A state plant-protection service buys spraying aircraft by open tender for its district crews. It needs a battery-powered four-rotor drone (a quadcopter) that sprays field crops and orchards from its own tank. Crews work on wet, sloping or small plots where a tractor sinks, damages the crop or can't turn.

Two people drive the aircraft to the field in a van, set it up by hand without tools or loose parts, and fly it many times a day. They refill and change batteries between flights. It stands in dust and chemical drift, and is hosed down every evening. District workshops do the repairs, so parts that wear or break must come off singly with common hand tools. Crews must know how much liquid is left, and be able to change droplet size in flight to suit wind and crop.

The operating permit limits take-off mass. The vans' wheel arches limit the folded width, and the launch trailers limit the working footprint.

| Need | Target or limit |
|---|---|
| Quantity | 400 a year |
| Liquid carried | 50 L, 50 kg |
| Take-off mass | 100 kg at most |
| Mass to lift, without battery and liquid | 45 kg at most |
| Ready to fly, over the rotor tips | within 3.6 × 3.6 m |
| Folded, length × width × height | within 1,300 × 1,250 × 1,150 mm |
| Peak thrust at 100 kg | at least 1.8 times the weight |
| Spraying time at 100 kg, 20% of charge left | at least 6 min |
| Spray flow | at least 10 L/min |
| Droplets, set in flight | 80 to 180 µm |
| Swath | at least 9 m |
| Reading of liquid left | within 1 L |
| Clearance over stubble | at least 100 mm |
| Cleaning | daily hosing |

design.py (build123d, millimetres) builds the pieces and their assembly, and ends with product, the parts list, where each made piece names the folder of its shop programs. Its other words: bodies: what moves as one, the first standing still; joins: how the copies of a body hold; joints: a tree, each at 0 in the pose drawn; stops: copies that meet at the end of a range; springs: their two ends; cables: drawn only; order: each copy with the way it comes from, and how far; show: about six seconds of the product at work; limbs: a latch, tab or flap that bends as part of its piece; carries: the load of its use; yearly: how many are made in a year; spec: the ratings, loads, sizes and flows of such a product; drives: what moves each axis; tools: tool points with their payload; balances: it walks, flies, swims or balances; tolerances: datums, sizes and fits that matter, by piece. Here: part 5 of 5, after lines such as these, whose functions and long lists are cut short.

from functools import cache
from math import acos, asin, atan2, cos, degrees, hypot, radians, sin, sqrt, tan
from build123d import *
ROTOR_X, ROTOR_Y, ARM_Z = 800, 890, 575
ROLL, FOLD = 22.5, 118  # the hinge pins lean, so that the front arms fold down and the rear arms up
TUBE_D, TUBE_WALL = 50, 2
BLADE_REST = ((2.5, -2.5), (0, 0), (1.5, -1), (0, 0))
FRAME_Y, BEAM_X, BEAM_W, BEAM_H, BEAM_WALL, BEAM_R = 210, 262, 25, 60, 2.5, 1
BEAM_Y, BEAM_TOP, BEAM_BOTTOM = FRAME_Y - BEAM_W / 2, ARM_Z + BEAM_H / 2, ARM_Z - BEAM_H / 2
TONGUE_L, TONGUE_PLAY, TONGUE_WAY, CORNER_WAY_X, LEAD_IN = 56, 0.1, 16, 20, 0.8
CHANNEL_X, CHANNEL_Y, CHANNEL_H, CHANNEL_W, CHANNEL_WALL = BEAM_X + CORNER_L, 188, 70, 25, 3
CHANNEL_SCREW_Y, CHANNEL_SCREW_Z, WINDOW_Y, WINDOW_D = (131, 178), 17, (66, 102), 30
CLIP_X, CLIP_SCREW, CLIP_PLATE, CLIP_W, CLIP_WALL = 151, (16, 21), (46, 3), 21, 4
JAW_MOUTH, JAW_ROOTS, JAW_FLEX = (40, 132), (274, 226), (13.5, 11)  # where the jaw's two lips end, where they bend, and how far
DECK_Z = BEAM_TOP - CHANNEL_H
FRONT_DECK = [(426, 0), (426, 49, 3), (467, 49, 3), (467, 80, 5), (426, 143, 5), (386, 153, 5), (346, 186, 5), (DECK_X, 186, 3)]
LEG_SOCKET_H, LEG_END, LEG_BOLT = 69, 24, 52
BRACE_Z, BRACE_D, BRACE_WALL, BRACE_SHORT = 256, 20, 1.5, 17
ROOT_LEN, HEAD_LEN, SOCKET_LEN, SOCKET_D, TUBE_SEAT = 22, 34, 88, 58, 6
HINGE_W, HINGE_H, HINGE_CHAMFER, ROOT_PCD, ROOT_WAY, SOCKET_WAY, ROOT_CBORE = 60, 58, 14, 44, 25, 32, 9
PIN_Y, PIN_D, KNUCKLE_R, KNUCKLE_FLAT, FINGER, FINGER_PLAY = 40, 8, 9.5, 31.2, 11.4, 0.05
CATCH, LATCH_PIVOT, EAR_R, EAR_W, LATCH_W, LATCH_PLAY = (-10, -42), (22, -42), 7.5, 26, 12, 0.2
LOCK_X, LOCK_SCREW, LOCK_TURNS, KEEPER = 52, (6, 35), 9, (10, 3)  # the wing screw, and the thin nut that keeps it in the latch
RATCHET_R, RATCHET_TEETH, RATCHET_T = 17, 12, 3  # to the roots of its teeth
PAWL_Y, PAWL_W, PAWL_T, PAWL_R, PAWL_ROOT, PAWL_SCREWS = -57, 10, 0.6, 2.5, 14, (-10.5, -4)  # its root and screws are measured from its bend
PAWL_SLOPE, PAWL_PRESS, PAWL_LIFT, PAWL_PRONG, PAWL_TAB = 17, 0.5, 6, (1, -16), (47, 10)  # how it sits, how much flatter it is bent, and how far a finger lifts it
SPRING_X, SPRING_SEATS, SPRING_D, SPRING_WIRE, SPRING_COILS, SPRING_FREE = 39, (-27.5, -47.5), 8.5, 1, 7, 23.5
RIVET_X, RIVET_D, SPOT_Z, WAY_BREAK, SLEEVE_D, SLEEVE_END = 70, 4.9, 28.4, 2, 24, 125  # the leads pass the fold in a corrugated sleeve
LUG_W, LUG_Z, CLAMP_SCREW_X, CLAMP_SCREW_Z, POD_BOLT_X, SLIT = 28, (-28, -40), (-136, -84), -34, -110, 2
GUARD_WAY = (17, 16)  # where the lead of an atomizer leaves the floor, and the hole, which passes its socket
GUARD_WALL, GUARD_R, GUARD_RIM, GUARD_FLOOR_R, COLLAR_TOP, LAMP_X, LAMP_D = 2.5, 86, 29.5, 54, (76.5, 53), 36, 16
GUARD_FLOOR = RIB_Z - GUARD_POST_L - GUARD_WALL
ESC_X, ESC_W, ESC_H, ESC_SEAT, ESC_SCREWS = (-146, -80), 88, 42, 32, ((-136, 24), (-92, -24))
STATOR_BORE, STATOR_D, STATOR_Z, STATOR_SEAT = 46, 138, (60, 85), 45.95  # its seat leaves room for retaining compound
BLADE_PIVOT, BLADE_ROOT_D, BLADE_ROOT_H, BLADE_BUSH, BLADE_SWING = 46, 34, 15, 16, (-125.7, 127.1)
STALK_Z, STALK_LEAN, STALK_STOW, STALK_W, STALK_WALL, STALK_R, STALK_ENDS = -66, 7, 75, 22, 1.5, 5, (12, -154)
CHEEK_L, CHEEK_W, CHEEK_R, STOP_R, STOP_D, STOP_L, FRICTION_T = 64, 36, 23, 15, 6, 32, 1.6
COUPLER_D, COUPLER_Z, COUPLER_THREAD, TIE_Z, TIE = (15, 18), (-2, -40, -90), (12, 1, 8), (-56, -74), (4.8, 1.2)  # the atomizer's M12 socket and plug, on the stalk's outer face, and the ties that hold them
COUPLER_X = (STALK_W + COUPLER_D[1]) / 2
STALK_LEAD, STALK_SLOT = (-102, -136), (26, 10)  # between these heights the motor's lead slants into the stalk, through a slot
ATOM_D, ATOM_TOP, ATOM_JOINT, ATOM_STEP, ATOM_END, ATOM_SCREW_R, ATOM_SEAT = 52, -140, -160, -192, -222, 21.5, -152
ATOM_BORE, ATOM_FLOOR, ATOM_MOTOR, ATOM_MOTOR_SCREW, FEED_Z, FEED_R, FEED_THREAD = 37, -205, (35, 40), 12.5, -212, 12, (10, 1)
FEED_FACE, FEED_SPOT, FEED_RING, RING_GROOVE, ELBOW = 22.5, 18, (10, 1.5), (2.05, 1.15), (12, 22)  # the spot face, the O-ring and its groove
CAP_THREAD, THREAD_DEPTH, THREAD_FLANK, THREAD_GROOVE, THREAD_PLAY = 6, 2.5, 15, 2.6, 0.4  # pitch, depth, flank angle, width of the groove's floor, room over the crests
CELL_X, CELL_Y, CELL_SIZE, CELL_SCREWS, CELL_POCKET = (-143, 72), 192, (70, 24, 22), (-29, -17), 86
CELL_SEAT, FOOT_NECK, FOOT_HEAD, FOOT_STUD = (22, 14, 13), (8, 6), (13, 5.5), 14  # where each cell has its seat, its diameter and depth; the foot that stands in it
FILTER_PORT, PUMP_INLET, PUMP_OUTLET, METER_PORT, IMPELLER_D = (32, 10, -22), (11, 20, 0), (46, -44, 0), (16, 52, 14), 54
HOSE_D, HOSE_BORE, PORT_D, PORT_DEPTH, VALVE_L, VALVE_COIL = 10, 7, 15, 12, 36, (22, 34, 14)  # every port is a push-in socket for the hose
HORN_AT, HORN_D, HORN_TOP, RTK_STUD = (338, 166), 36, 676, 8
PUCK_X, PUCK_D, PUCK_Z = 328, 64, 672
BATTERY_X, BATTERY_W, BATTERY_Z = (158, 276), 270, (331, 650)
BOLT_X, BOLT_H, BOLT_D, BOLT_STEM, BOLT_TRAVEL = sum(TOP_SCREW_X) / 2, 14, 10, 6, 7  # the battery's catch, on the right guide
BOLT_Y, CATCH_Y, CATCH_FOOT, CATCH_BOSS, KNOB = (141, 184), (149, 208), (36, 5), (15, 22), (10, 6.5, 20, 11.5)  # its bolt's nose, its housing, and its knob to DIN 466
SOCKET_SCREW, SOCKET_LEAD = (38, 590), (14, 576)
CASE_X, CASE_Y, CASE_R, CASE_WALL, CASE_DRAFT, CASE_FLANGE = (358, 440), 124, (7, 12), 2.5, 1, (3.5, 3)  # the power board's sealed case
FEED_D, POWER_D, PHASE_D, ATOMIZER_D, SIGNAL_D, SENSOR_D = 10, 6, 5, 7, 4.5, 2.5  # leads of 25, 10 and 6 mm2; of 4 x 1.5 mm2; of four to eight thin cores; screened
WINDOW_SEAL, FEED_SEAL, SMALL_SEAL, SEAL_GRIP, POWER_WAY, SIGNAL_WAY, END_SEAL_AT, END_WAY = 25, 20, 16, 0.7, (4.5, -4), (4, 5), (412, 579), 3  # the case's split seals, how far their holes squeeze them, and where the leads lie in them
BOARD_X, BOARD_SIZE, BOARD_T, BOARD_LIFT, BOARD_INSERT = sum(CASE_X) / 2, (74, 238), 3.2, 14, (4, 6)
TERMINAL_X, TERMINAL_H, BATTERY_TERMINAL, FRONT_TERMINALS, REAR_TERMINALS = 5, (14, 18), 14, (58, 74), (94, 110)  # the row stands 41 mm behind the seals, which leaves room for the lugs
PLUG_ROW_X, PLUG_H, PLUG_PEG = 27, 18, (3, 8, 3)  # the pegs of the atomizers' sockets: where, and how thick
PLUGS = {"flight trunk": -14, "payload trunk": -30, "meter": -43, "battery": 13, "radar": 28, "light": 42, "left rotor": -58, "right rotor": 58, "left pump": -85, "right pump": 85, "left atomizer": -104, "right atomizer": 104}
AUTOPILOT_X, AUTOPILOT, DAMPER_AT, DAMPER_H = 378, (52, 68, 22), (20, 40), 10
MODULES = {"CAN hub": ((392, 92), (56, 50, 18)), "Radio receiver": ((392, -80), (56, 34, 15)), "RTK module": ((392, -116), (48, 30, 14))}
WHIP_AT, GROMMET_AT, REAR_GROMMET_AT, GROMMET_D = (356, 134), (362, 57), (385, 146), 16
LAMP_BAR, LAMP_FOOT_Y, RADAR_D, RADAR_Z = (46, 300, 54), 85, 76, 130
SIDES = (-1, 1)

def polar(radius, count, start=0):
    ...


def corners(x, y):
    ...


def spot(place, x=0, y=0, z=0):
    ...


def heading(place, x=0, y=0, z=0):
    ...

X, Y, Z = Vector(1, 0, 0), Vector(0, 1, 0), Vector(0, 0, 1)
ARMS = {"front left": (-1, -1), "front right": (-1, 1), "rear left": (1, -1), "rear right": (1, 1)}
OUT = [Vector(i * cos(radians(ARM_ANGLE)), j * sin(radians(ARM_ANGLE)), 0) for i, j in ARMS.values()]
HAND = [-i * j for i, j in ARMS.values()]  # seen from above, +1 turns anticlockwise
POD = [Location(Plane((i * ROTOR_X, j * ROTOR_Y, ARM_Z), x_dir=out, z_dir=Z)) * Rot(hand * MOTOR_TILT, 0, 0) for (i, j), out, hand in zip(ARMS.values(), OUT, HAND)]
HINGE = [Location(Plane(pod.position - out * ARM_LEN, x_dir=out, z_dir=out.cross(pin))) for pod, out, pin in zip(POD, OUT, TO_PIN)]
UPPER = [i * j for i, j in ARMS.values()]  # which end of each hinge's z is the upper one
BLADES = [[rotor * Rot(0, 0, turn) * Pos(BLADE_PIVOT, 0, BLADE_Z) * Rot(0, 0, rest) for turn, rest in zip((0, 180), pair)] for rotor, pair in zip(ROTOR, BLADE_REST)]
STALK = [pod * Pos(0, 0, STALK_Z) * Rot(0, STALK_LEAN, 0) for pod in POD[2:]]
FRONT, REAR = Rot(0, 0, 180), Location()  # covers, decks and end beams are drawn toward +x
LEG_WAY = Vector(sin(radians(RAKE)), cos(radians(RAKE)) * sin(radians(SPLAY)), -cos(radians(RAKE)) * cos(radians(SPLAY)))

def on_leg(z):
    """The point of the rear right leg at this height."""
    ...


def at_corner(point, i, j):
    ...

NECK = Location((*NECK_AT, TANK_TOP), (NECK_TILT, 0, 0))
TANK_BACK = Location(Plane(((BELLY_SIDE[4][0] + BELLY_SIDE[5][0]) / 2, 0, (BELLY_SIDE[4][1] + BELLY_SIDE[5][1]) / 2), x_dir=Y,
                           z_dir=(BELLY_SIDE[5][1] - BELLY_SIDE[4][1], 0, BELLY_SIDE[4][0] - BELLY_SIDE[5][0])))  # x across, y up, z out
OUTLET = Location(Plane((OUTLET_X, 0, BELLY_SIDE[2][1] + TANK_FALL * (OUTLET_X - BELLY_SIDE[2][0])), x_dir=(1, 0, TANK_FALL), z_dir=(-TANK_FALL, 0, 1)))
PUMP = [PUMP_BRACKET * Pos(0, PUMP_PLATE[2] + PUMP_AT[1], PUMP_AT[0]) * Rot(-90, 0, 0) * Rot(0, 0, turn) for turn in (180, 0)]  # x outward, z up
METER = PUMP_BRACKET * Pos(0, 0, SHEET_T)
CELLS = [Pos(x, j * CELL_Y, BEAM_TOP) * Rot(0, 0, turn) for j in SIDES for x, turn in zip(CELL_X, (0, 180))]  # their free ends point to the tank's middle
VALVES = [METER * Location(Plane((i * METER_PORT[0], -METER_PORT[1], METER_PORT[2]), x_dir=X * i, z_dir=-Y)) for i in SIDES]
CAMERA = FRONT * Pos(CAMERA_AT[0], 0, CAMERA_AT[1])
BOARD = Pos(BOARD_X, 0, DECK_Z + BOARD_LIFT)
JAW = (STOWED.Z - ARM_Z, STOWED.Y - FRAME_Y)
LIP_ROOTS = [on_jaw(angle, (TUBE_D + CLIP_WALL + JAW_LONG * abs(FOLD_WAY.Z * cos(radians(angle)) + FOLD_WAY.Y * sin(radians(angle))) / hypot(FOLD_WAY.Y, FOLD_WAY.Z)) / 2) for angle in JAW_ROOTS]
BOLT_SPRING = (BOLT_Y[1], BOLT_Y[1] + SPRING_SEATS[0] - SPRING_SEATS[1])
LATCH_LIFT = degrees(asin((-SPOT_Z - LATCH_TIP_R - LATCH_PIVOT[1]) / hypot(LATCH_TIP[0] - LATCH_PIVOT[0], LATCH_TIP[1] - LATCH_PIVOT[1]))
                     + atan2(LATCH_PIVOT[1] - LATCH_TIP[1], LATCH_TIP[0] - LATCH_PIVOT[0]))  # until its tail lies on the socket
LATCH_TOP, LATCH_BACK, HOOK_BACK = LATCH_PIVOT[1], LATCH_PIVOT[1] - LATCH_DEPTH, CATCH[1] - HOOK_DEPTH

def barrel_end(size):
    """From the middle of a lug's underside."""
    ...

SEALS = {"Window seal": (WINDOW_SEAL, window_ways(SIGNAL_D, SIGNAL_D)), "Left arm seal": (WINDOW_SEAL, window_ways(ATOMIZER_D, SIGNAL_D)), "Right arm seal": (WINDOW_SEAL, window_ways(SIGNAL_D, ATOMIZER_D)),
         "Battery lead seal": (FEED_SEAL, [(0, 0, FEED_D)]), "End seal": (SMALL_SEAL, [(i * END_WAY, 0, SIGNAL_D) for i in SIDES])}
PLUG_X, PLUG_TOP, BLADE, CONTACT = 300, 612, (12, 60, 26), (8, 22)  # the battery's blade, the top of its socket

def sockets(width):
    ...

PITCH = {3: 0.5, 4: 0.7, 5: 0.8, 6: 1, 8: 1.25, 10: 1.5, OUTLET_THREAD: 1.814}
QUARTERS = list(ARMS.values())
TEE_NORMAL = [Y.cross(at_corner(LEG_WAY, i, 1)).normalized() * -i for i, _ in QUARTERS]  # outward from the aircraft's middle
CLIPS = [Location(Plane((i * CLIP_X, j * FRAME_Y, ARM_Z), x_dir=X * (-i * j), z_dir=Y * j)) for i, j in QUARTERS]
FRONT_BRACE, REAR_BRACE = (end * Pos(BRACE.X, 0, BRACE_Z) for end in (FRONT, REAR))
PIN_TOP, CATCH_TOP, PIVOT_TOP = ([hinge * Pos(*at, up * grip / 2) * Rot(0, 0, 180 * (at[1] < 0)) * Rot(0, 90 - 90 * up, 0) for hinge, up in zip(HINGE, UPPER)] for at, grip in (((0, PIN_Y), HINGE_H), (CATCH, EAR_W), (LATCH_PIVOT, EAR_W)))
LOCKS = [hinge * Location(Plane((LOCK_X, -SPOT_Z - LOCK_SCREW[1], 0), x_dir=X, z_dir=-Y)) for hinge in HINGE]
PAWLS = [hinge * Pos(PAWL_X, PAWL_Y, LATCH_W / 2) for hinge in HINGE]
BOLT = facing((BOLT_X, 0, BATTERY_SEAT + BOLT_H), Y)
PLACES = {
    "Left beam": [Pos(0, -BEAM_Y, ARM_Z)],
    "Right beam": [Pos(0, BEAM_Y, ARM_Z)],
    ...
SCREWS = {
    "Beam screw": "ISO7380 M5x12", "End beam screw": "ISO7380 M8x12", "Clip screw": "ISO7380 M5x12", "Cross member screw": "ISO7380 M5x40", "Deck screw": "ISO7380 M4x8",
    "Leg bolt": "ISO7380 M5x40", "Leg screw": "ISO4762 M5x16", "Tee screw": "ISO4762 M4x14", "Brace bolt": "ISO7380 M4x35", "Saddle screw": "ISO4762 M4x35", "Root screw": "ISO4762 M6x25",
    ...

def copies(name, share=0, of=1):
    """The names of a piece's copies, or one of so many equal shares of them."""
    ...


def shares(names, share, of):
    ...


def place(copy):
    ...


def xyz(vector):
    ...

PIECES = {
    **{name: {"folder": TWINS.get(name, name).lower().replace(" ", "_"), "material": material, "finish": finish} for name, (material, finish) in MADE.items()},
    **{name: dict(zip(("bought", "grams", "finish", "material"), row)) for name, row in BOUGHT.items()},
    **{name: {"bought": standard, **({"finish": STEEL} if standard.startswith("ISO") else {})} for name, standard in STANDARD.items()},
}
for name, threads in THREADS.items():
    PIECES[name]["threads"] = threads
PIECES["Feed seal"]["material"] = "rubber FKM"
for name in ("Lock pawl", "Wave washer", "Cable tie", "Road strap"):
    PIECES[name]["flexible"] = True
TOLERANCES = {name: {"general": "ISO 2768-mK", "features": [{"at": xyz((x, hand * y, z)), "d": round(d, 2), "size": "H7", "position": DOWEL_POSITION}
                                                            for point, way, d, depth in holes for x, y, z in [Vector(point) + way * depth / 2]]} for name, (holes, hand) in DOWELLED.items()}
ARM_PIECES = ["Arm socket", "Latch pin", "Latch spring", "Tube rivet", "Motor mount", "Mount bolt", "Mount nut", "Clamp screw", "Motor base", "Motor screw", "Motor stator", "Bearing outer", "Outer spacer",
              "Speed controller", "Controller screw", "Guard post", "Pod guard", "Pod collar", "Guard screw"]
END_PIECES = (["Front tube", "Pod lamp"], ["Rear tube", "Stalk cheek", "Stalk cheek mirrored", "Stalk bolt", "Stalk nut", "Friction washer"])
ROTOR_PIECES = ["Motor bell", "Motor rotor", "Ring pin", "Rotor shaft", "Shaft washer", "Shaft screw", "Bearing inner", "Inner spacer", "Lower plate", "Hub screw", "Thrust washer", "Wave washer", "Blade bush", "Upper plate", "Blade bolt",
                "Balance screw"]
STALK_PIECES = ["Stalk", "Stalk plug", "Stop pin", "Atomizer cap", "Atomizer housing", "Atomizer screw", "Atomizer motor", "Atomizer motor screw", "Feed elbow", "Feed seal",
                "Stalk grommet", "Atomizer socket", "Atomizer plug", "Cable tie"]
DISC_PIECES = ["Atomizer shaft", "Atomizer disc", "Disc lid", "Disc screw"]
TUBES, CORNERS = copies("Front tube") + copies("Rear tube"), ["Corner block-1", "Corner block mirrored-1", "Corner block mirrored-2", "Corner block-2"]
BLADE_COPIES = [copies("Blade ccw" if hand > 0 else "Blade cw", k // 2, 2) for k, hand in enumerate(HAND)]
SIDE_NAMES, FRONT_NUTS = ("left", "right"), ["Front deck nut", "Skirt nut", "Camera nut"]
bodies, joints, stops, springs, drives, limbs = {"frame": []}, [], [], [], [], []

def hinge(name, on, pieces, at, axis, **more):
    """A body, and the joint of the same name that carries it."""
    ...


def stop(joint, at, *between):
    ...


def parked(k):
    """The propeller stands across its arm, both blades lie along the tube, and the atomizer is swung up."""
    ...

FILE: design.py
# The arms are folded and opened one side at a time: with only the front or the rear pair out, the empty aircraft tips on slopes over 12 degrees. For the road they are strapped to the skids.
for k, arm in enumerate(ARMS):
    n, latch, lock, pawl, lips = k + 1, f"{arm} latch", f"{arm} lock", f"{arm} pawl", [f"{arm} outer lip", f"{arm} inner lip"]
    for lip, root, flex, way in zip(lips, LIP_ROOTS, JAW_FLEX, (1, -1)):  # the whole jaw bends, and its strut with it, not the lips' roots alone
        box = [(root[0], root[1] - 8), (JAW[0] + TUBE_D, JAW[1] + TUBE_D)] if way > 0 else [(JAW[0] - TUBE_D, root[1]), (JAW[0] - TUBE_D / 4, JAW[1] + TUBE_D)]
        limbs.append({"name": lip, "of": f"Arm clip-{n}", "box": [xyz((i * CLIP_W, *corner)) for i, corner in zip(SIDES, box)],
                      "at": xyz(spot(CLIPS[k], 0, *root)), "axis": xyz(heading(CLIPS[k], -way)), "range": [0, flex]})
    hinge(f"{arm} arm", "frame", shares(ARM_PIECES, k, 4) + shares(END_PIECES[k // 2], k % 2, 2) + copies("Pin clip", 8 + k, 12), spot(HINGE[k], 0, PIN_Y), heading(HINGE[k], z=1),
          range=[0, FOLD], after={lock: 360 * LOCK_TURNS, latch: round(LATCH_LIFT, 1), **dict(zip(lips, JAW_FLEX)), **parked(k)},
          holds_by=[f"Latch-{n}", f"Catch pin-{n}"])  # that is the open arm; the folded one is held by the lips of its clip
    stop(f"{arm} arm", 0, f"Arm socket-{n}", f"Hinge root-{n}")
    stop(f"{arm} arm", FOLD, TUBES[k], f"Arm clip-{n}")
    hinge(latch, f"{arm} arm", shares(["Latch", "Lock pawl", "Pawl screw"], k, 4), spot(HINGE[k], *LATCH_PIVOT), heading(HINGE[k], z=1), range=[0, round(LATCH_LIFT, 1)], after={lock: 360 * LOCK_TURNS})
    limbs.append({"name": pawl, "of": f"Lock pawl-{n}", "box": [[PAWL_T, PAWL_PRONG[1] - 1, -1], [PAWL_TAB[0] + 1, PAWL_TAB[1] + 1, RATCHET_R]],
                  "at": xyz(PAWLS[k].position), "axis": xyz(heading(PAWLS[k], y=-1)), "range": [0, PAWL_LIFT]})
    hinge(lock, latch, shares(["Lock screw", "Lock wheel", "Keeper nut"], k, 4), spot(HINGE[k], LOCK_X, LATCH_BACK), heading(HINGE[k], y=-1), type="screw", pitch=PITCH[LOCK_SCREW[0]],
          range=[0, 360 * LOCK_TURNS], after={pawl: PAWL_LIFT}, holds_by=[f"Lock pawl-{n}", f"Lock wheel-{n}"])
    stop(lock, 0, f"Lock screw-{n}", f"Arm socket-{n}")
    stop(lock, 360 * LOCK_TURNS, f"Keeper nut-{n}", f"Latch-{n}")
    stop(latch, 0, f"Latch-{n}", f"Catch pin-{n}")
    stop(latch, round(LATCH_LIFT, 1), f"Latch-{n}", f"Arm socket-{n}")
    springs.append({"copy": f"Latch spring-{n}", "from": [f"{arm} arm", xyz(spot(HINGE[k], SPRING_X, SPRING_SEATS[0]))], "to": [latch, xyz(spot(HINGE[k], SPRING_X, SPRING_SEATS[1]))]})
    hinge(f"{arm} rotor", f"{arm} arm", shares(ROTOR_PIECES, k, 4), POD[k].position, heading(POD[k], z=HAND[k]))
    drives.append({"joint": f"{arm} rotor", "by": [f"Motor stator-{n}", f"Motor rotor-{n}"], "rated": 20, "peak": 36, "speed": 2400 * 6})
    for b, blade in enumerate(BLADE_COPIES[k]):
        ends = [round(angle - BLADE_REST[k][b], 1) for angle in sorted(HAND[k] * a for a in BLADE_SWING)]
        hinge(f"{arm} blade {b + 1}", f"{arm} rotor", [blade], BLADES[k][b].position, heading(POD[k], z=1), range=ends, holds_by=[copies("Thrust washer", 2 * k + b, 8)[1], blade])
        for end, screw in zip(ends, ((3, 0), (1, 2))[b]):
            stop(f"{arm} blade {b + 1}", end, blade, copies("Hub screw", k, 4)[screw])

for k, side in enumerate(SIDE_NAMES):
    n, stalk = k + 1, f"{side} stalk"
    hinge(stalk, f"rear {side} arm", shares(STALK_PIECES, k, 2), STALK[k].position, heading(STALK[k], y=1), range=[0, STALK_STOW], holds_by=[copies("Friction washer", k, 2)[0], f"Stalk-{n}"])
    for end in (0, STALK_STOW):
        stop(stalk, end, f"Stop pin-{n}", f"Stalk cheek-{n}")
    hinge(f"{side} atomizer", stalk, shares(DISC_PIECES, k, 2), STALK[k].position, heading(STALK[k], z=-1))
    drives.append({"joint": f"{side} atomizer", "by": [f"Atomizer motor-{n}", f"Atomizer shaft-{n}"], "rated": 0.33, "peak": 0.45, "speed": 12000 * 6})  # bringing 7 L/min to the rim's speed takes 0.32 N m
    hinge(f"{side} pump", "frame", [f"Pump impeller-{n}"], PUMP[k].position, heading(PUMP[k], 1))
    drives.append({"joint": f"{side} pump", "by": [f"{side.title()} pump-1", f"Pump impeller-{n}"], "rated": 0.15, "peak": 0.3, "speed": 7000 * 6})

hinge("camera", "frame", ["Camera head-1"], CAMERA.position, heading(CAMERA, y=1), range=[-20, 90])
drives.append({"joint": "camera", "by": ["Camera yoke-1", "Camera head-1"], "rated": 0.2, "peak": 0.4, "speed": 60})
bodies["filler cap"], bodies["battery"] = ["Filler cap-1", "Cap gasket-1", "Vent valve-1"], ["Battery-1"]
bodies["battery catch"] = ["Catch bolt-1", "Catch knob-1"]
joints += [
    {"name": "filler cap", "type": "screw", "on": "frame", "moves": "filler cap", "at": xyz(NECK.position), "axis": xyz(heading(NECK, z=1)), "pitch": CAP_THREAD, "range": [0, 3 * 360], "comes_out": True},
    {"name": "battery", "type": "slide", "on": "frame", "moves": "battery", "at": [sum(BATTERY_X) / 2, 0, BEAM_TOP], "axis": [0, 0, 1], "range": [0, BEAM_TOP - BATTERY_Z[0] + 10], "comes_out": True,
     "after": {"battery catch": BOLT_TRAVEL}, "holds_by": ["Catch bolt-1", "Battery-1"]},
    {"name": "battery catch", "type": "slide", "on": "frame", "moves": "battery catch", "at": xyz(spot(BOLT, z=BOLT_Y[1])), "axis": [0, 1, 0], "range": [0, BOLT_TRAVEL]},
]
stop("battery", 0, "Battery-1", "Battery guide-1")
stop("battery catch", 0, "Catch knob-1", "Catch housing-1")
stop("battery catch", BOLT_TRAVEL, "Catch bolt-1", "Catch housing-1")
springs.append({"copy": "Catch spring-1", "from": ["battery catch", xyz(spot(BOLT, z=BOLT_SPRING[0]))], "to": ["frame", xyz(spot(BOLT, z=BOLT_SPRING[1]))]})


def joined(how, first, second):
    """Each copy of the first piece with its own of the second."""
    return [[a, b, how] for k, b in enumerate(second) for a in copies(first, k, len(second))]


joins = [  # the tees and saddles are split clamps, which their own screws draw onto the tubes
    *joined("press", "Stop pin", copies("Stalk")), *joined("snap", "Pin clip", copies("Hinge pin") + copies("Catch pin") + copies("Latch pin")), *joined("crimp", "Tube rivet", copies("Arm socket")),
    *joined("press", "Beam dowel", CORNERS), *joined("press", "Root dowel", copies("Hinge root")), *joined("press", "Ring pin", copies("Motor bell")),
    *joined("glue", "Arm socket", TUBES), *joined("clamp", "Motor mount", TUBES), *joined("glue", "Motor stator", copies("Motor base")), *joined("glue", "Motor rotor", copies("Motor bell")),
    *joined("press", "Rotor shaft", copies("Motor bell")), *joined("snap", "Pod lamp", copies("Pod guard", 0, 2)), *joined("glue", "Atomizer cap", copies("Stalk")),
    *joined("weld", "Pod collar", copies("Pod guard")), *joined("weld", "Disc lid", copies("Atomizer disc")),  # ultrasonic
    *joined("weld", "Lock wheel", copies("Lock screw")),  # TIG, round the head
    *joined("glue", "Keeper nut", copies("Lock screw")),  # with permanent threadlocker
    *joined("snap", "Stalk grommet", copies("Stalk")), *joined("tie", "Cable tie", copies("Stalk")), *joined("tie", "Cable tie", copies("Atomizer plug")),
    *joined("tie", "Road strap", copies("Skid")),
    *joined("weld", "Filler neck", ["Tank-1"]),  # on a hot plate
    *joined("weld", "Tank insert", ["Tank-1"]), ["Outlet boss-1", "Tank-1", "weld"],  # by spinning
    *joined("press", "Drip valve", ["Flow meter-1"]),  # the port's collet grips the stem, and lets go when it is pushed in
    ["Strainer-1", "Filler neck-1", "rests"],
    ["Cap gasket-1", "Filler cap-1", "press"], ["Vent valve-1", "Filler cap-1", "snap"],
    *joined("press", "Board insert", ["Board case-1"]),  # hot
    *joined("press", "Rotor terminal", ["Power board-1"]), *joined("press", "Battery terminal", ["Power board-1"]),
    *[join for name in SEALS for join in joined("snap", name, ["Board case-1"])],
    ["GNSS puck-1", "Nose lid-1", "glue"],  # by its own adhesive pad
    ["Light reflector-1", "Light bar-1", "glue"],  # sealed in, as the lamp is sold
    *joined("snap", "Grommet", ["Front deck-1", "Rear deck-1"]), *joined("snap", "Window grommet", copies("End beam")), *joined("crimp", "Rivet nut", ["Left beam-1", "Right beam-1"]),
    *joined("press", "Beam nut", copies("End beam")), *joined("press", "Antenna nut", ["End beam-1"]), *joined("press", "Rear deck nut", ["Rear deck-1"]), *joined("press", "Meter nut", ["Pump plate-1"]),
    *[join for name in FRONT_NUTS for join in joined("press", name, ["Front deck-1"])],
]


def put(names, way=Z, travel=40, own=True):
    """Steps for these copies, each along its own axis (or the aircraft's); those that come the same way share a step."""
    steps = {}
    for copy in copies(names) if isinstance(names, str) else names:
        steps.setdefault(tuple(xyz(heading(place(copy), *way) if own else way)), []).append(copy)
    return [{"put": together, "from": list(way), "travel": travel} for way, together in steps.items()]


def screw_in(names):
    names = copies(names) if isinstance(names, str) else names
    return put(names, Z, int(SCREWS[names[0].rsplit("-", 1)[0]].split("x")[1]) + 2)


def aside(name, first, steps, way, travel):
    """A group that is built on the bench, then brought in."""
    return [{"group": name, "steps": [{"put": first}, *steps]}, {"put": ["@" + name], "from": xyz(way), "travel": travel}]


def side_steps(k):
    dowels, screws = copies("Beam dowel", k, 4) + copies("Beam dowel", k + 2, 4), copies("Beam screw")
    catch = aside("battery catch", ["Catch housing-1"], [*put("Catch spring", -Z, 60), *put("Catch bolt", -Z, 75), *put("Catch knob", Z, 15)], Z, 20) + screw_in("Catch screw")
    return [*put(copies("Rivet nut", k, 2), Z, 15), *put(CORNERS[k::2], X, TONGUE_L + 5), *put(dowels, Z, 15), *screw_in(screws[4 * k:][:4] + screws[8 + 4 * k:][:2]),
            *put(copies("Battery guide", k, 2)), *(catch if k else screw_in(screws[10:12]))]


def end_beam_steps(k):
    out, nuts = X * SIDES[k], copies("Beam nut", k, 2) + copies("Antenna nut") * (k == 0)
    return aside(f"end beam {k + 1}", [f"End beam-{k + 1}"], [{"put": [nut], "path": [xyz(heading(place(nut), z=3)), xyz(out * CHANNEL_W)]} for nut in nuts], out, 40)


def skid_steps(k):
    sockets = (["Leg socket-1", "Leg socket mirrored-2"], ["Leg socket mirrored-1", "Leg socket-2"])[k]
    steps = [step for socket, i in zip(sockets, SIDES) for step in put([socket], -at_corner(LEG_WAY, i, SIDES[k]), LEG_SOCKET_H, False)]
    return aside(f"{SIDE_NAMES[k]} skid", [f"Skid-{k + 1}"], steps + screw_in([f"Leg bolt-{k + 1}", f"Leg bolt-{k + 3}"]), -Z, 40)


def arm_steps(k):
    arm, n, up = list(ARMS)[k], k + 1, heading(POD[k], z=1)

    def own(name):
        return copies(name, k, 4)

    def rear(name):
        return copies(name, k - 2, 2)

    low, high = ([f"Bearing outer-{2 * k + m}", f"Bearing inner-{2 * k + m}"] for m in (1, 2))
    bell = aside(f"{arm} bell", own("Motor bell"), put(own("Motor rotor"), -Z) + put(own("Ring pin"), Z, 8) + put(own("Rotor shaft"), Z, 80) + screw_in(own("Balance screw")), up, 80)
    motor = [*put(own("Motor stator")), *put(high, -Z, 60), *put(own("Outer spacer"), -Z, 50), *put(own("Inner spacer"), -Z, 50), *put(low, -Z, 15), *bell,
             *put(own("Shaft washer"), -Z, 10), *screw_in(own("Shaft screw"))]
    steps = [*put([TUBES[k]], X, SOCKET_LEN), *put(own("Tube rivet"), Z, 12),
             *put(own("Motor mount"), X, 90), *screw_in(own("Mount bolt")), *put(own("Mount nut"), Z, 12), *screw_in(own("Clamp screw")),
             *aside(f"{arm} motor", own("Motor base"), motor, up, 30), *screw_in(own("Motor screw")), *put(own("Speed controller")), *screw_in(own("Controller screw")), *put(own("Guard post"), Z, 12),
             *aside(f"{arm} guard", own("Pod guard"), put(own("Pod collar")) + (put([f"Pod lamp-{n}"], -Z, 20) if k < 2 else []), -up, 110)]
    if k > 1:
        atomizer = [*put(rear("Atomizer motor") + rear("Atomizer shaft"), Z, 80), *screw_in(rear("Atomizer motor screw")), *put(rear("Feed seal"), Z, 10), *put(rear("Feed elbow"), X, 10),
                    *aside(f"{arm} disc", rear("Atomizer disc"), put(rear("Disc lid")), heading(STALK[k - 2], z=-1), 30), *screw_in(rear("Disc screw"))]
        stalk = [*put(rear("Stalk plug")), *put(rear("Stop pin"), Z, STOP_L), *put(rear("Stalk grommet"), X, 8), *put(rear("Atomizer cap"), -Z, 30), *aside(f"{arm} atomizer", rear("Atomizer housing"), atomizer, heading(STALK[k - 2], z=-1), 20), *screw_in(rear("Atomizer screw")),
                 *put(rear("Atomizer plug"), X, 15), {"put": rear("Cable tie"), "in_place": "tied"},
                 *put(rear("Friction washer"), Z, 10), *put(rear("Stalk cheek"), Y, 10), *put(rear("Stalk cheek mirrored"), -Y, 10), *screw_in(rear("Stalk bolt")), *put(rear("Stalk nut"), Z, 12)]
        steps += aside(f"{arm} stalk", rear("Stalk"), stalk, -up, 30) + put(rear("Atomizer socket"), Z, 12)
    steps += [{"put": [screw], "path": [xyz(up * -14), xyz(heading(POD[k], y=90 * j))]} for screw, (_, j) in zip(own("Guard screw"), corners(1, 1))]
    latch = [*aside(f"{arm} lock", own("Lock screw"), put(own("Lock wheel"), -Z, LOCK_SCREW[1]), heading(LOCKS[k], z=1), LOCK_SCREW[1]), *put(own("Keeper nut"), Z, 8), *put(own("Lock pawl"), Z, 20), *screw_in(own("Pawl screw"))]
    return [*aside(f"{arm} arm", own("Arm socket"), steps, heading(HINGE[k], 1), 40), *put(own("Hinge pin"), Z, HINGE_H + 5), *put(own("Latch spring"), Z, 20),
            *aside(f"{arm} latch", own("Latch"), latch, heading(HINGE[k], y=-1), 30), *put(own("Latch pin"), Z, 35), *put(own("Catch pin"), Z, 35), *put(copies("Pin clip")[k::4], -X, 12)]


def propeller_steps(k):
    washers = copies("Thrust washer", k, 4)
    return [*put(copies("Lower plate", k, 4)), *screw_in(copies("Hub screw", k, 4)), *put(copies("Blade bush", k, 4)), *put(washers[::2]), *put(BLADE_COPIES[k]), *put(washers[1::2]),
            *put(copies("Wave washer", k, 4)), *put(copies("Upper plate", k, 4)), *screw_in(copies("Blade bolt", k, 4))]


def brace_steps(k):
    """The outer halves of the tees go on last."""
    halves = [[f"Tee half{'' if i * j * outer < 0 else ' mirrored'}-{n + 1}" for n, (i, j) in enumerate(QUARTERS) if n // 2 == k] for outer in SIDES]
    return [*put(halves[0], Z, 25), *put([f"Brace-{k + 1}"], TEE_NORMAL[2 * k], 30, False), *put(halves[1], Z, 25), *screw_in(copies("Tee screw", k, 2)), *put(copies("Tee nut", k, 2), Z, 10),
            *screw_in(copies("Brace bolt", k, 2)), *put(copies("Brace nut", k, 2), Z, 10)]


def saddled(unit, numbers, way):
    near, far = ([f"Saddle-{2 * k + m}" for k in numbers] for m in (1, 2))
    return [*put(near, Y, 20), *put(unit, way, 20), *put(far, Y, 20), *screw_in([screw for k in numbers for screw in copies("Saddle screw", k, 4)])]


TANK_STEPS = [
    *put("Filler neck"), *put("Tank insert", Z, 15), *put("Tank shoe", -Z, 15), *put("Tank foot", Z, FOOT_STUD + 2), *put("Outlet boss", -Z, 10), *put("Outlet seal", -Z, 10), *put("Outlet filter", -Z, 30),
    *aside("pump set", ["Pump plate-1"], [*put("Meter nut", Z, 6), *put(["Left pump-1", "Pump impeller-1"], -Z), *put(["Right pump-1", "Pump impeller-2"], -Z), *screw_in("Pump screw"), *put("Flow meter"), *screw_in("Meter screw"), *put("Drip valve", Z, 15)], heading(TANK_BACK, z=1), 60),
    *screw_in("Plate screw"), *put("Strainer", Z, 100), {"group": "cap", "steps": [{"put": ["Filler cap-1"]}, *put("Cap gasket", -Z, 20), *put("Vent valve", Z, 20)]},
    {"put": ["@cap"], "from": xyz(heading(NECK, z=1)), "travel": 25, "lead": CAP_THREAD, "at": xyz(NECK.position)},
]
CASE_STEPS = [*put("Board insert", Z, 10), *aside("board", ["Power board-1"], put("Rotor terminal", Z, 8) + put("Battery terminal", Z, 8), Z, 50), *screw_in("Board screw"),
              *[step for name in SEALS for step in put(name, -Z, 8)]]
order = [
    {"put": ["Left beam-1"]}, *side_steps(0), *end_beam_steps(0), *screw_in(copies("End beam screw", 0, 4)), *aside("right side", ["Right beam-1"], side_steps(1), X, 20), *screw_in(copies("End beam screw", 1, 4)),
    *end_beam_steps(1), *screw_in(copies("End beam screw", 1, 2)),
    *put("Cross member", Z, 70, False), *put("Beam sleeve", Z, BEAM_W), *put("Arm clip"), *screw_in("Clip screw"), *screw_in("Cross member screw"),
    *skid_steps(0), *skid_steps(1), *screw_in("Leg screw"), {"put": copies("Road strap"), "in_place": "tied"}, *brace_steps(0), *brace_steps(1),
    *saddled(["Front radar-1"], [2], -Z), *saddled(["Light bar-1", "Light reflector-1"], [0, 1], Z), *saddled(["Rear radar-1"], [3], Z),
    *put(["Battery socket-1", *copies("Socket contact")], -X, 15), *put("Window grommet", Z, 12), *screw_in("Socket screw"), *put("Load cell"), *screw_in("Cell screw"),
    *aside("front deck", ["Front deck-1"], [step for name in FRONT_NUTS for step in put(name, Z, 6)], -Z, 40), *aside("rear deck", ["Rear deck-1"], put("Rear deck nut", Z, 6), -Z, 40),
    *screw_in("Deck screw"), *put("Grommet", Z, 10),
    *[step for k, arm in enumerate(ARMS) for step in aside(f"{arm} root", copies("Hinge root", k, 4), put(copies("Root dowel", k, 4), Z, 10), OUT[k], 40)], *screw_in("Root screw"),
    *[step for k in range(4) for step in arm_steps(k)],
    *put("Case post", Z, 10), *aside("power module", ["Board case-1"], CASE_STEPS, Z, 65),
    *put("Rotor lug"), *put("Battery lug"), *screw_in("Rotor lug screw"), *screw_in("Battery lug screw"), *put("Case gasket"), *put("Case lid"), *screw_in("Case screw"),
    *put("Damper", Z, 10), *put("Flight controller"), *[step for name in MODULES for step in put(name)], *screw_in("Avionics screw"), *screw_in("Module screw"),
    *put("RTK antenna", Z, 10), *put("Whip antenna", -Z, 12), *put("Whip nut", Z, 12),
    *put("Short post", Z, 10), *put("Long post", Z, 10), *put("Nose skirt", -Z, 80),
    *[{"put": [screw], "path": [[0, 0, -14], [200 if place(screw).position.X > 0 else -200, 0, 0]]} for screw in copies("Post screw") + copies("Skirt screw")],
    *put(["Camera yoke-1", "Camera head-1"], X, 100), *screw_in("Camera screw"), *put("Nose lid", Z, 80), *put("Tail cover", Z, 140), *screw_in("Cover screw"), *put("GNSS puck"),
    *aside("tank", ["Tank-1"], TANK_STEPS, Z, 520), *screw_in("Foot screw"),  # it lifts out once these are undone, and its two hoses and three leads unplugged
    *[step for k in range(4) for step in propeller_steps(k)],
    {"put": ["Battery-1"], "from": [0, 0, 1], "travel": 330, "aside": dict.fromkeys(bodies["battery catch"], [0, BOLT_TRAVEL, 0])},
]

cables = []

def cable(d, finish, *way):
    """A lead through these corners, each rounded to four diameters where there is room; a body's name holds for the points after it."""
    body, points = "frame", []
    for item in way:
        if isinstance(item, str):
            body = item
        else:
            points.append((body, Vector(item)))
    runs = [b - a for (_, a), (_, b) in zip(points, points[1:])]
    wants = [0] + [4 * d * tan(radians(a.get_angle(b)) / 2) for a, b in zip(runs, runs[1:])] + [0]
    room = [min(1, (run.length - 0.1) / max(a + b, 0.1)) for run, a, b in zip(runs, wants, wants[1:])]
    through = [(*points[0], runs[0])]
    for k, (body, point) in enumerate(points[1:-1], 1):
        back = wants[k] * min(room[k - 1], room[k])
        through += [(body, point - runs[k - 1].normalized() * back, runs[k - 1]), (body, point + runs[k].normalized() * back, runs[k])] if back > 0.5 else [(body, point, runs[k])]
    through.append((*points[-1], runs[-1]))
    kept = [stop for stop, last in zip(through, [None] + through) if last is None or (stop[1] - last[1]).length > 1]
    cables.append({"d": d, "finish": finish, "through": [[body, [round(v, 1) for v in point], xyz(way.normalized())] for body, point, way in kept]})


def via(frame, *points):
    return [spot(frame, *point) for point in points]


def on_side(j, *points):
    return [(x, j * y, z) for x, y, z in points]


def plug(name, rise=588):
    """Up out of a plug of the power board."""
    return via(BOARD, (PLUG_ROW_X, PLUGS[name], BOARD_T + PLUG_H), (PLUG_ROW_X, PLUGS[name], rise - BOARD.position.Z))


def from_lug(y, size):
    """Out of the barrel of the lug on this terminal."""
    end = barrel_end(size) + (TERMINAL_X, y, BOARD_T + TERMINAL_H[size])
    return via(BOARD, end, end - X * 5)


def sealed(j, number, way, m, start=CASE_X[0] + 20):
    """Out of the board's case by a window seal, and through the window before it."""
    return on_side(j, *[(x, WINDOW_Y[number] + m * way[0], ARM_Z + way[1]) for x in (start, CHANNEL_X + 14)])


def down(j, m, z):
    """Out of the case's end, and down through the deck."""
    (x, height), (hole_x, hole_y) = END_SEAL_AT, REAR_GROMMET_AT
    return on_side(j, (x + m * END_WAY, CASE_Y - 20, height), (x + m * END_WAY, hole_y, height), *[(hole_x + m * END_WAY, hole_y, at) for at in (DECK_Z + 16, z)])


def socket(unit, number, rise):
    """Up out of a socket of a unit on the front deck."""
    _, width, height = AUTOPILOT if unit == "Flight controller" else MODULES[unit][1]
    at = PLACES[unit][0]
    return via(at, (*sockets(width)[number], height - 4), (*sockets(width)[number], rise - at.position.Z))


def along_arm(k, hinge_lane, pod_lane, coil=20):
    """From the corner block through the hinge's sleeve, to just short of the mount's bolt. Between these it lies in a loose coil, which pays out the 70 mm that the fold takes."""
    (y, z), (i, j) = hinge_lane, QUARTERS[k]
    lane = heading(HINGE[k], 0, y, z * UPPER[k])
    slack = [HINGE[k].position + OUT[k] * (170 + 33 * n) + lane.normalized().rotate(Axis((0, 0, 0), OUT[k]), 90 * n) * (coil if 0 < n < 13 else 16) for n in range(14)]
    across = lane.dot(Z.cross(OUT[k])) * i * j
    return [(i * (BEAM_X + CORNER_WAY_X - 0.7 * across), j * (BEAM_Y - 3), ARM_Z + lane.Z), HINGE[k].position + lane - OUT[k] * (ROOT_LEN + 24.5 - across / 3),
            f"{list(ARMS)[k]} arm", *[HINGE[k].position + lane + OUT[k] * x for x in (20, SLEEVE_END + 10)], *slack, spot(POD[k], POD_BOLT_X - 40, *pod_lane)]


RED, SHEATH, HOSE = "red silicone", "black rubber", "black rubber"
ESC_FACE = ESC_X[1]

# Supply rails
#   68.4 V (78.3 V full), 300 A, 650 A for 10 s: battery with its own fuse, switch and protection -> socket -> two 25 mm2 leads with crimped lugs -> M10 terminals (500 A) on the power board.
#     190 A in loaded hover; 630 A with every drive at its peak.
#   12 V, 4 x 1 A: four fused step-down converters on the power board.
#     A and B, by the flight trunk, to the two inputs of the flight controller, which feeds receiver, RTK module and GNSS puck: 10.5 W, so that either will do.
#     C, by the payload trunk: hub and front radar, 9 W. D: camera (by the same trunk and the hub), flow meter and rear radar, 7 W.
# Loads
#   4 rotor motors: speed controller on the pod, 48 A in hover and 150 A at peak; two 10 mm2 leads with lugs on M6 terminals (200 A), a signal lead, three phase leads.
#   2 atomizers: driver built in, 7 A, 11 A at peak on a run-down battery; 12.5 A fuse, 23 A plug, a lead of 4 x 1.5 mm2, and a sealed 16 A socket and plug on the stalk.
#   2 pumps: driver built in, 2 A and 4.5 A; 5 A fuse, 9 A plug, and an S-coded M12 plug at the pump, which doesn't fit the meter's A-coded socket. Each pump's driver switches its valve.
#   Light bar: 68.4 V, 2 A fuse, 9 A plug. Pod lamps: 12 V from their speed controllers. 4 load cells: 5 V bridge inputs of the hub.
#   All plugs latch, and no 12 V or signal plug fits a 68.4 V socket. The fuses break 1500 A.
# Signals
#   Flight CAN, with a PWM line to each as a back-up: the flight controller and the four speed controllers only; the rear two by the flight trunk and the board.
#   Payload CAN, isolated from it: battery, pumps, atomizers, light bar, meter and rear radar by the payload trunk to the hub, and on to the flight controller's second port.
#   The rotors run without encoders or brakes. There is no stop button: the handset disarms the drives, and the battery's switch cuts them off.
for j, finish in zip(SIDES, (RED, SHEATH)):
    cable(FEED_D, finish, *on_side(j, (CHANNEL_X + 8, *SOCKET_LEAD), (CASE_X[0] + 6, *SOCKET_LEAD)), *from_lug(j * BATTERY_TERMINAL, 1)[::-1])
cable(SIGNAL_D, SHEATH, *plug("battery"), *sealed(1, 0, SIGNAL_WAY, -1), (PLUG_X - 4, WINDOW_Y[0] - SIGNAL_WAY[0], ARM_Z + SIGNAL_WAY[1]), (PLUG_X - 4, 48, ARM_Z + SIGNAL_WAY[1]))

for k, (arm, (i, j)) in enumerate(ARMS.items()):
    side, pod = SIDE_NAMES[k % 2], POD[k]
    # The sleeve is fast in the root and slides in the tube: it keeps the leads off the edges, and pushes them home as the arm is opened.
    cable(SLEEVE_D, SHEATH, *via(HINGE[k], (-ROOT_LEN - 4,), (-8,)), f"{arm} arm", *via(HINGE[k], (20,), (SLEEVE_END,)))
    for m, finish, y in zip(SIDES, (RED, SHEATH), (FRONT_TERMINALS, REAR_TERMINALS)[i > 0]):
        start = from_lug(j * y, 0) + sealed(j, int(i > 0), POWER_WAY, m, CASE_X[0] + 10)
        through_arm = along_arm(k, (m - 5.8, 1.8 + 3.1 * m), (3.4 * m, 8))
        if i < 0:
            start += on_side(j, (286, WINDOW_Y[0] + POWER_WAY[0] * m, ARM_Z + 3.3 * m), (286, BEAM_Y - 1.5, ARM_Z + 3.3 * m))
            through_arm[0] = (through_arm[0][0] + 4, j * (BEAM_Y - 1.5), ARM_Z + 3.3 * m)
        else:
            start += on_side(j, (297, WINDOW_Y[1] + POWER_WAY[0] * m, ARM_Z + 3.3 * m))
        cable(POWER_D, finish, *start, *through_arm, *via(pod, (-52, 3.4 * m, 8), (-52, 3.4 * m, 47), (ESC_FACE, 3.4 * m, 47)))
    signal = along_arm(k, (1, 7.5), (0, 15))
    lead = plug(f"{side} rotor") + sealed(j, 1, SIGNAL_WAY, -1) + on_side(j, (292, WINDOW_Y[1] - 4, ARM_Z + 8.5)) if i > 0 else \
        socket("Flight controller", (11, 1)[k], 596) + on_side(j, (-366, WINDOW_Y[1], ARM_Z + 8.5), (-292, WINDOW_Y[1], ARM_Z + 8.5))
    cable(SIGNAL_D, SHEATH, *lead, *signal, *via(pod, (-60, 0, 15), (-60, 0, 40), (ESC_FACE, 0, 40)))
    for x, y in polar(59, 36)[16:17] + polar(59, 36)[19:21]:
        cable(PHASE_D, SHEATH, f"{arm} arm", *via(pod, (ESC_FACE, y, 39), (x, y, 39), (x, y, STATOR_Z[0] - 4)))
    if i < 0:
        cable(SENSOR_D, SHEATH, f"{arm} arm", *via(pod, (ESC_FACE, 8.5, 36), (-48, 8.5, 36), (-48, 8.5, -10), (LAMP_X, 0, -10), (LAMP_X, 0, GUARD_FLOOR + 12)))
        continue
    stalk, pump, valve, elbow = STALK[k - 2], PUMP[k - 2], VALVES[k - 2], FEED_FACE + ELBOW[0]
    cable(ATOMIZER_D, SHEATH, *plug(f"{side} atomizer", 605), *sealed(j, 1, SIGNAL_WAY, 1, CASE_X[0] + 16), *on_side(j, (304, WINDOW_Y[1] + 4, ARM_Z + 3), (300, 150, ARM_Z - 6)), *along_arm(k, (-1.6, -6.1), (9, -12), 19),
          *via(pod, (-60, 9, -12), (-30, 16, -12), (GUARD_WAY[0], 0, -10), (GUARD_WAY[0], 0, GUARD_FLOOR - 8)), f"{side} stalk", *via(stalk, (COUPLER_X, 0, COUPLER_Z[0] + 6), (COUPLER_X, 0, COUPLER_Z[0])))
    cable(ATOMIZER_D, SHEATH, f"{side} stalk", *via(stalk, (COUPLER_X, 0, COUPLER_Z[2]), (COUPLER_X, 0, STALK_LEAD[0]), (0, 0, STALK_LEAD[1]), (0, 0, ATOM_FLOOR + ATOM_MOTOR[1])))
    cable(HOSE_D, HOSE, *via(METER, *[(j * METER_PORT[0], METER_PORT[1] + reach, METER_PORT[2]) for reach in (-PORT_DEPTH, 41)]), *on_side(j, (104, 158, 470), (296, 158, 440), (290, 104, 486), (286, 116, ARM_Z - 3)),
          *along_arm(k, (4.9, 0), (0, -9), 23), *via(pod, (LAMP_X, 0, -5), (LAMP_X, 0, GUARD_FLOOR - 14)), f"{side} stalk", *via(stalk, (58, 0, -40), (elbow, 0, -120), (elbow, 0, FEED_Z + ELBOW[1] - PORT_DEPTH)))
    cable(HOSE_D, HOSE, *via(OUTLET, *[(FILTER_PORT[0] + reach, j * FILTER_PORT[1], FILTER_PORT[2]) for reach in (-PORT_DEPTH, 6)]), *via(pump, *[(PUMP_INLET[0], j * (PUMP_INLET[1] + reach)) for reach in (6, -PORT_DEPTH)]))
    cable(HOSE_D, HOSE, *via(pump, (PUMP_OUTLET[0], j * (PUMP_OUTLET[1] + PORT_DEPTH), 0), (PUMP_OUTLET[0], j * (PUMP_OUTLET[1] - 32), 0), (PUMP_OUTLET[0], j * (PUMP_OUTLET[1] - 32), 50)),
          *via(valve, *[(0, 0, VALVE_L + reach) for reach in (24, -PORT_DEPTH)]))
    cable(SIGNAL_D, SHEATH, *plug(f"{side} pump", 591), *down(j, 1, 505), *on_side(j, (290, 150, 505), (150, 152, 500), (92, 150, 420)), *via(pump, (164,), (142,)))
    cable(SENSOR_D, SHEATH, *via(valve, *[(VALVE_COIL[1] + reach, 0, VALVE_COIL[2]) for reach in (0, 14)]), *via(pump, (148, -j * 20, 50), (148, 0, 18), (134, 0, 18)))

cable(SIGNAL_D, SHEATH, *plug("meter", 591), *down(-1, -1, 498), *on_side(-1, (290, 146, 498), (150, 146, 492), (100, 100, 460)), *via(METER, (-68, 22, METER_PORT[2]), (-38, 22, METER_PORT[2])))
cable(SIGNAL_D, SHEATH, *plug("radar", 591), *down(1, -1, 498), tuple(on_leg(440) - Y * 17), tuple(on_leg(BRACE_Z + 50) - Y * 20), *via(REAR_BRACE, (0, 150, 16), (0, 70, 16), (0, 56, 45), (0, 36, 45)))

for name, j, m in (("flight trunk", -1, -1), ("payload trunk", -1, 1), ("light", 1, 1)):  # forward through the side beams
    y, z = WINDOW_Y[0] + m * SIGNAL_WAY[0], ARM_Z + SIGNAL_WAY[1]
    way = [*plug(name), *sealed(j, 0, SIGNAL_WAY, m), *on_side(j, (287 + 5 * m, y, z + 2), (292, 150, ARM_Z + 10 + 2.4 * m), *[(x, BEAM_Y + 4.8, ARM_Z + 2.4 * m) for x in (292, -290)], (-300, y, z))]
    if j < 0:
        cable(SIGNAL_D, SHEATH, *way, (-350, -y, z), *(socket("CAN hub", 4, 582) if m > 0 else socket("Flight controller", 4, 586))[::-1])
    else:
        cable(SIGNAL_D, SHEATH, *way, *via(FRONT, (GROMMET_AT[0], -GROMMET_AT[1], z), (GROMMET_AT[0], -GROMMET_AT[1], 480), (345, -110, 480), (325, -140, 510)),
              tuple(at_corner(on_leg(460) - Y * 17, -1, 1)), tuple(at_corner(on_leg(350) - Y * 17, -1, 1)), *via(FRONT_BRACE, (14, -LAMP_BAR[1] / 2 - 30, 52), (14, -LAMP_BAR[1] / 2, 52)))

for n, cell in enumerate(CELLS):  # from their fixed ends, under the tank's shoulder
    j, x, z = SIDES[n // 2], CELL_X[n % 2], BEAM_TOP + 3
    start = [(x - CELL_SCREWS[0], CELL_Y - CELL_SIZE[1] / 2, z), (x - CELL_SCREWS[0], 172.5, z), (-280, 172.5, z)] if n % 2 else [(x - CELL_SIZE[0] / 2 - reach, y, z) for reach, y in ((0, 186), (14, 186), (40, 177), (102, 177))]
    cable(SENSOR_D, SHEATH, *on_side(j, *start, (-318, 148 - 4 * (n % 2), z), (-352, 144 - 4 * (n % 2), z)), *socket("CAN hub", 5 + n, 600 + 3 * n)[::-1])

cable(SIGNAL_D, SHEATH, *socket("CAN hub", 2, 590), *socket("Flight controller", 5, 590)[::-1])
cable(SENSOR_D, SHEATH, *socket("Flight controller", 0, 580), *socket("Radio receiver", 2, 580)[::-1])
cable(SENSOR_D, SHEATH, *socket("Flight controller", 6, 584), *socket("RTK module", 5, 584)[::-1])
cable(SENSOR_D, SHEATH, *socket("Flight controller", 3, 578),  # back through a window, up behind the lid, and over its crown to the puck
      *via(FRONT, (352, 62, 570), (300, 62, 570), (282, 88, 600), (282, 88, 687), (290, 70, 689), (286, 0, 691), (PUCK_X - PUCK_D / 2 + 1, 0, PUCK_Z + 14)))
for unit, number, y in (("Radio receiver", 5, -14), ("CAN hub", 0, 14)):  # the camera's video, and its supply
    cable(SENSOR_D, SHEATH, *socket(unit, number, 574), *via(FRONT, (412, y, 574), (412, y, 552), (FRONT_DECK[0][0] + 1, y, 552)))
for n, j in enumerate(SIDES):
    cable(2, SHEATH, *socket("Radio receiver", n, 574 + 14 * n), *via(FRONT, *on_side(j, (WHIP_AT[0], WHIP_AT[1], 574 + 14 * n), (WHIP_AT[0], WHIP_AT[1], DECK_Z + 7))))
    cable(2, SHEATH, *socket("RTK module", n, 582 + 12 * n), *via(FRONT, *on_side(j, (366, 146, 582 + 10 * n), (356, 156, 580), (*HORN_AT, 580), (*HORN_AT, BEAM_TOP - RTK_STUD))))
cable(SIGNAL_D, SHEATH, *socket("CAN hub", 9, 574), *via(FRONT, (GROMMET_AT[0], GROMMET_AT[1], 574), (GROMMET_AT[0], GROMMET_AT[1], 462), (345, 110, 462), (325, 140, 505)), tuple(at_corner(on_leg(460) - Y * 17, -1, -1)),
      tuple(at_corner(on_leg(BRACE_Z + 50) - Y * 20, -1, -1)), *via(FRONT_BRACE, (-22, 170, -10), (0, 90, -50), (0, RADAR_D / 2 + 1, -50)))

SPRAYING = {**{f"{arm} rotor": 1080 for arm in ARMS}, **{f"{side} {unit}": 2160 for side in SIDE_NAMES for unit in ("atomizer", "pump")}}
PARKED = {joint: value + SPRAYING.get(joint, 0) for k in range(4) for joint, value in parked(k).items()}
LIPS = {limb["name"]: limb["range"][1] for limb in limbs if limb["name"].endswith("lip")}

product = {
    "name": "Agricultural spraying quadcopter, 50 L",
    "yearly": 400,
    "pieces": PIECES,
    "tolerances": TOLERANCES,
    "bodies": bodies,
    "joins": joins,
    "joints": joints,
    "stops": stops,
    "springs": springs,
    "limbs": limbs,
    "cables": cables,
    "drives": drives,
    "order": order,
    "balances": True,
    "tools": [{"on": "Tank-1", "at": [-70, 0, 560], "payload_kg": 50}],
    "carries": [{"on": ["Tank-1"], "newtons": 500}],
    "show": [
        {"light": True, "seconds": 0.3},
        {"move": {**SPRAYING, "camera": 60}, "seconds": 3.2, "steady": True},
        {"move": {f"{arm} pawl": PAWL_LIFT for arm in ARMS}, "seconds": 0.1},
        {"move": {**PARKED, "camera": 0, **{f"{arm} lock": 360 * LOCK_TURNS for arm in ARMS}}, "seconds": 1},
        {"move": {**{f"{arm} pawl": 0 for arm in ARMS}, **{f"{arm} latch": round(LATCH_LIFT, 1) for arm in ARMS}, **LIPS}, "seconds": 0.3},
        *[{"move": {f"{end} {side} arm": FOLD for end in ("front", "rear")}, "seconds": 0.9} for side in SIDE_NAMES],
        {"move": {**{f"{arm} latch": 0 for arm in ARMS}, **dict.fromkeys(LIPS, 0)}, "seconds": 0.2},
    ],
    "spec": {
        "grams": 53900, "volts": 68.4, "watts": 13000,
        "loads": [{"on": "Lower plate-1", "newtons": 520, "way": [0, 0, 1]}],  # a rotor's peak thrust
        "flows": [{"of": "water", "bar": 0.06, "in": [-70, 0, 560], "out": xyz(spot(OUTLET, FILTER_PORT[0] - 2, *FILTER_PORT[1:])), "bore": 6},
                  {"of": "water", "bar": 1.9, "in": xyz(spot(PUMP[1], PUMP_INLET[0], PUMP_INLET[1] - 2)), "out": xyz(spot(PUMP[1], PUMP_OUTLET[0], PUMP_OUTLET[1] + 2)), "bore": 4},
                  {"of": "water", "bar": 1, "in": xyz(spot(STALK[1], FEED_FACE + ELBOW[0], 0, FEED_Z + ELBOW[1] - PORT_DEPTH - 1)), "out": xyz(spot(STALK[1], FEED_R, 0, ATOM_END + 1)), "bore": 6}],
    },
}
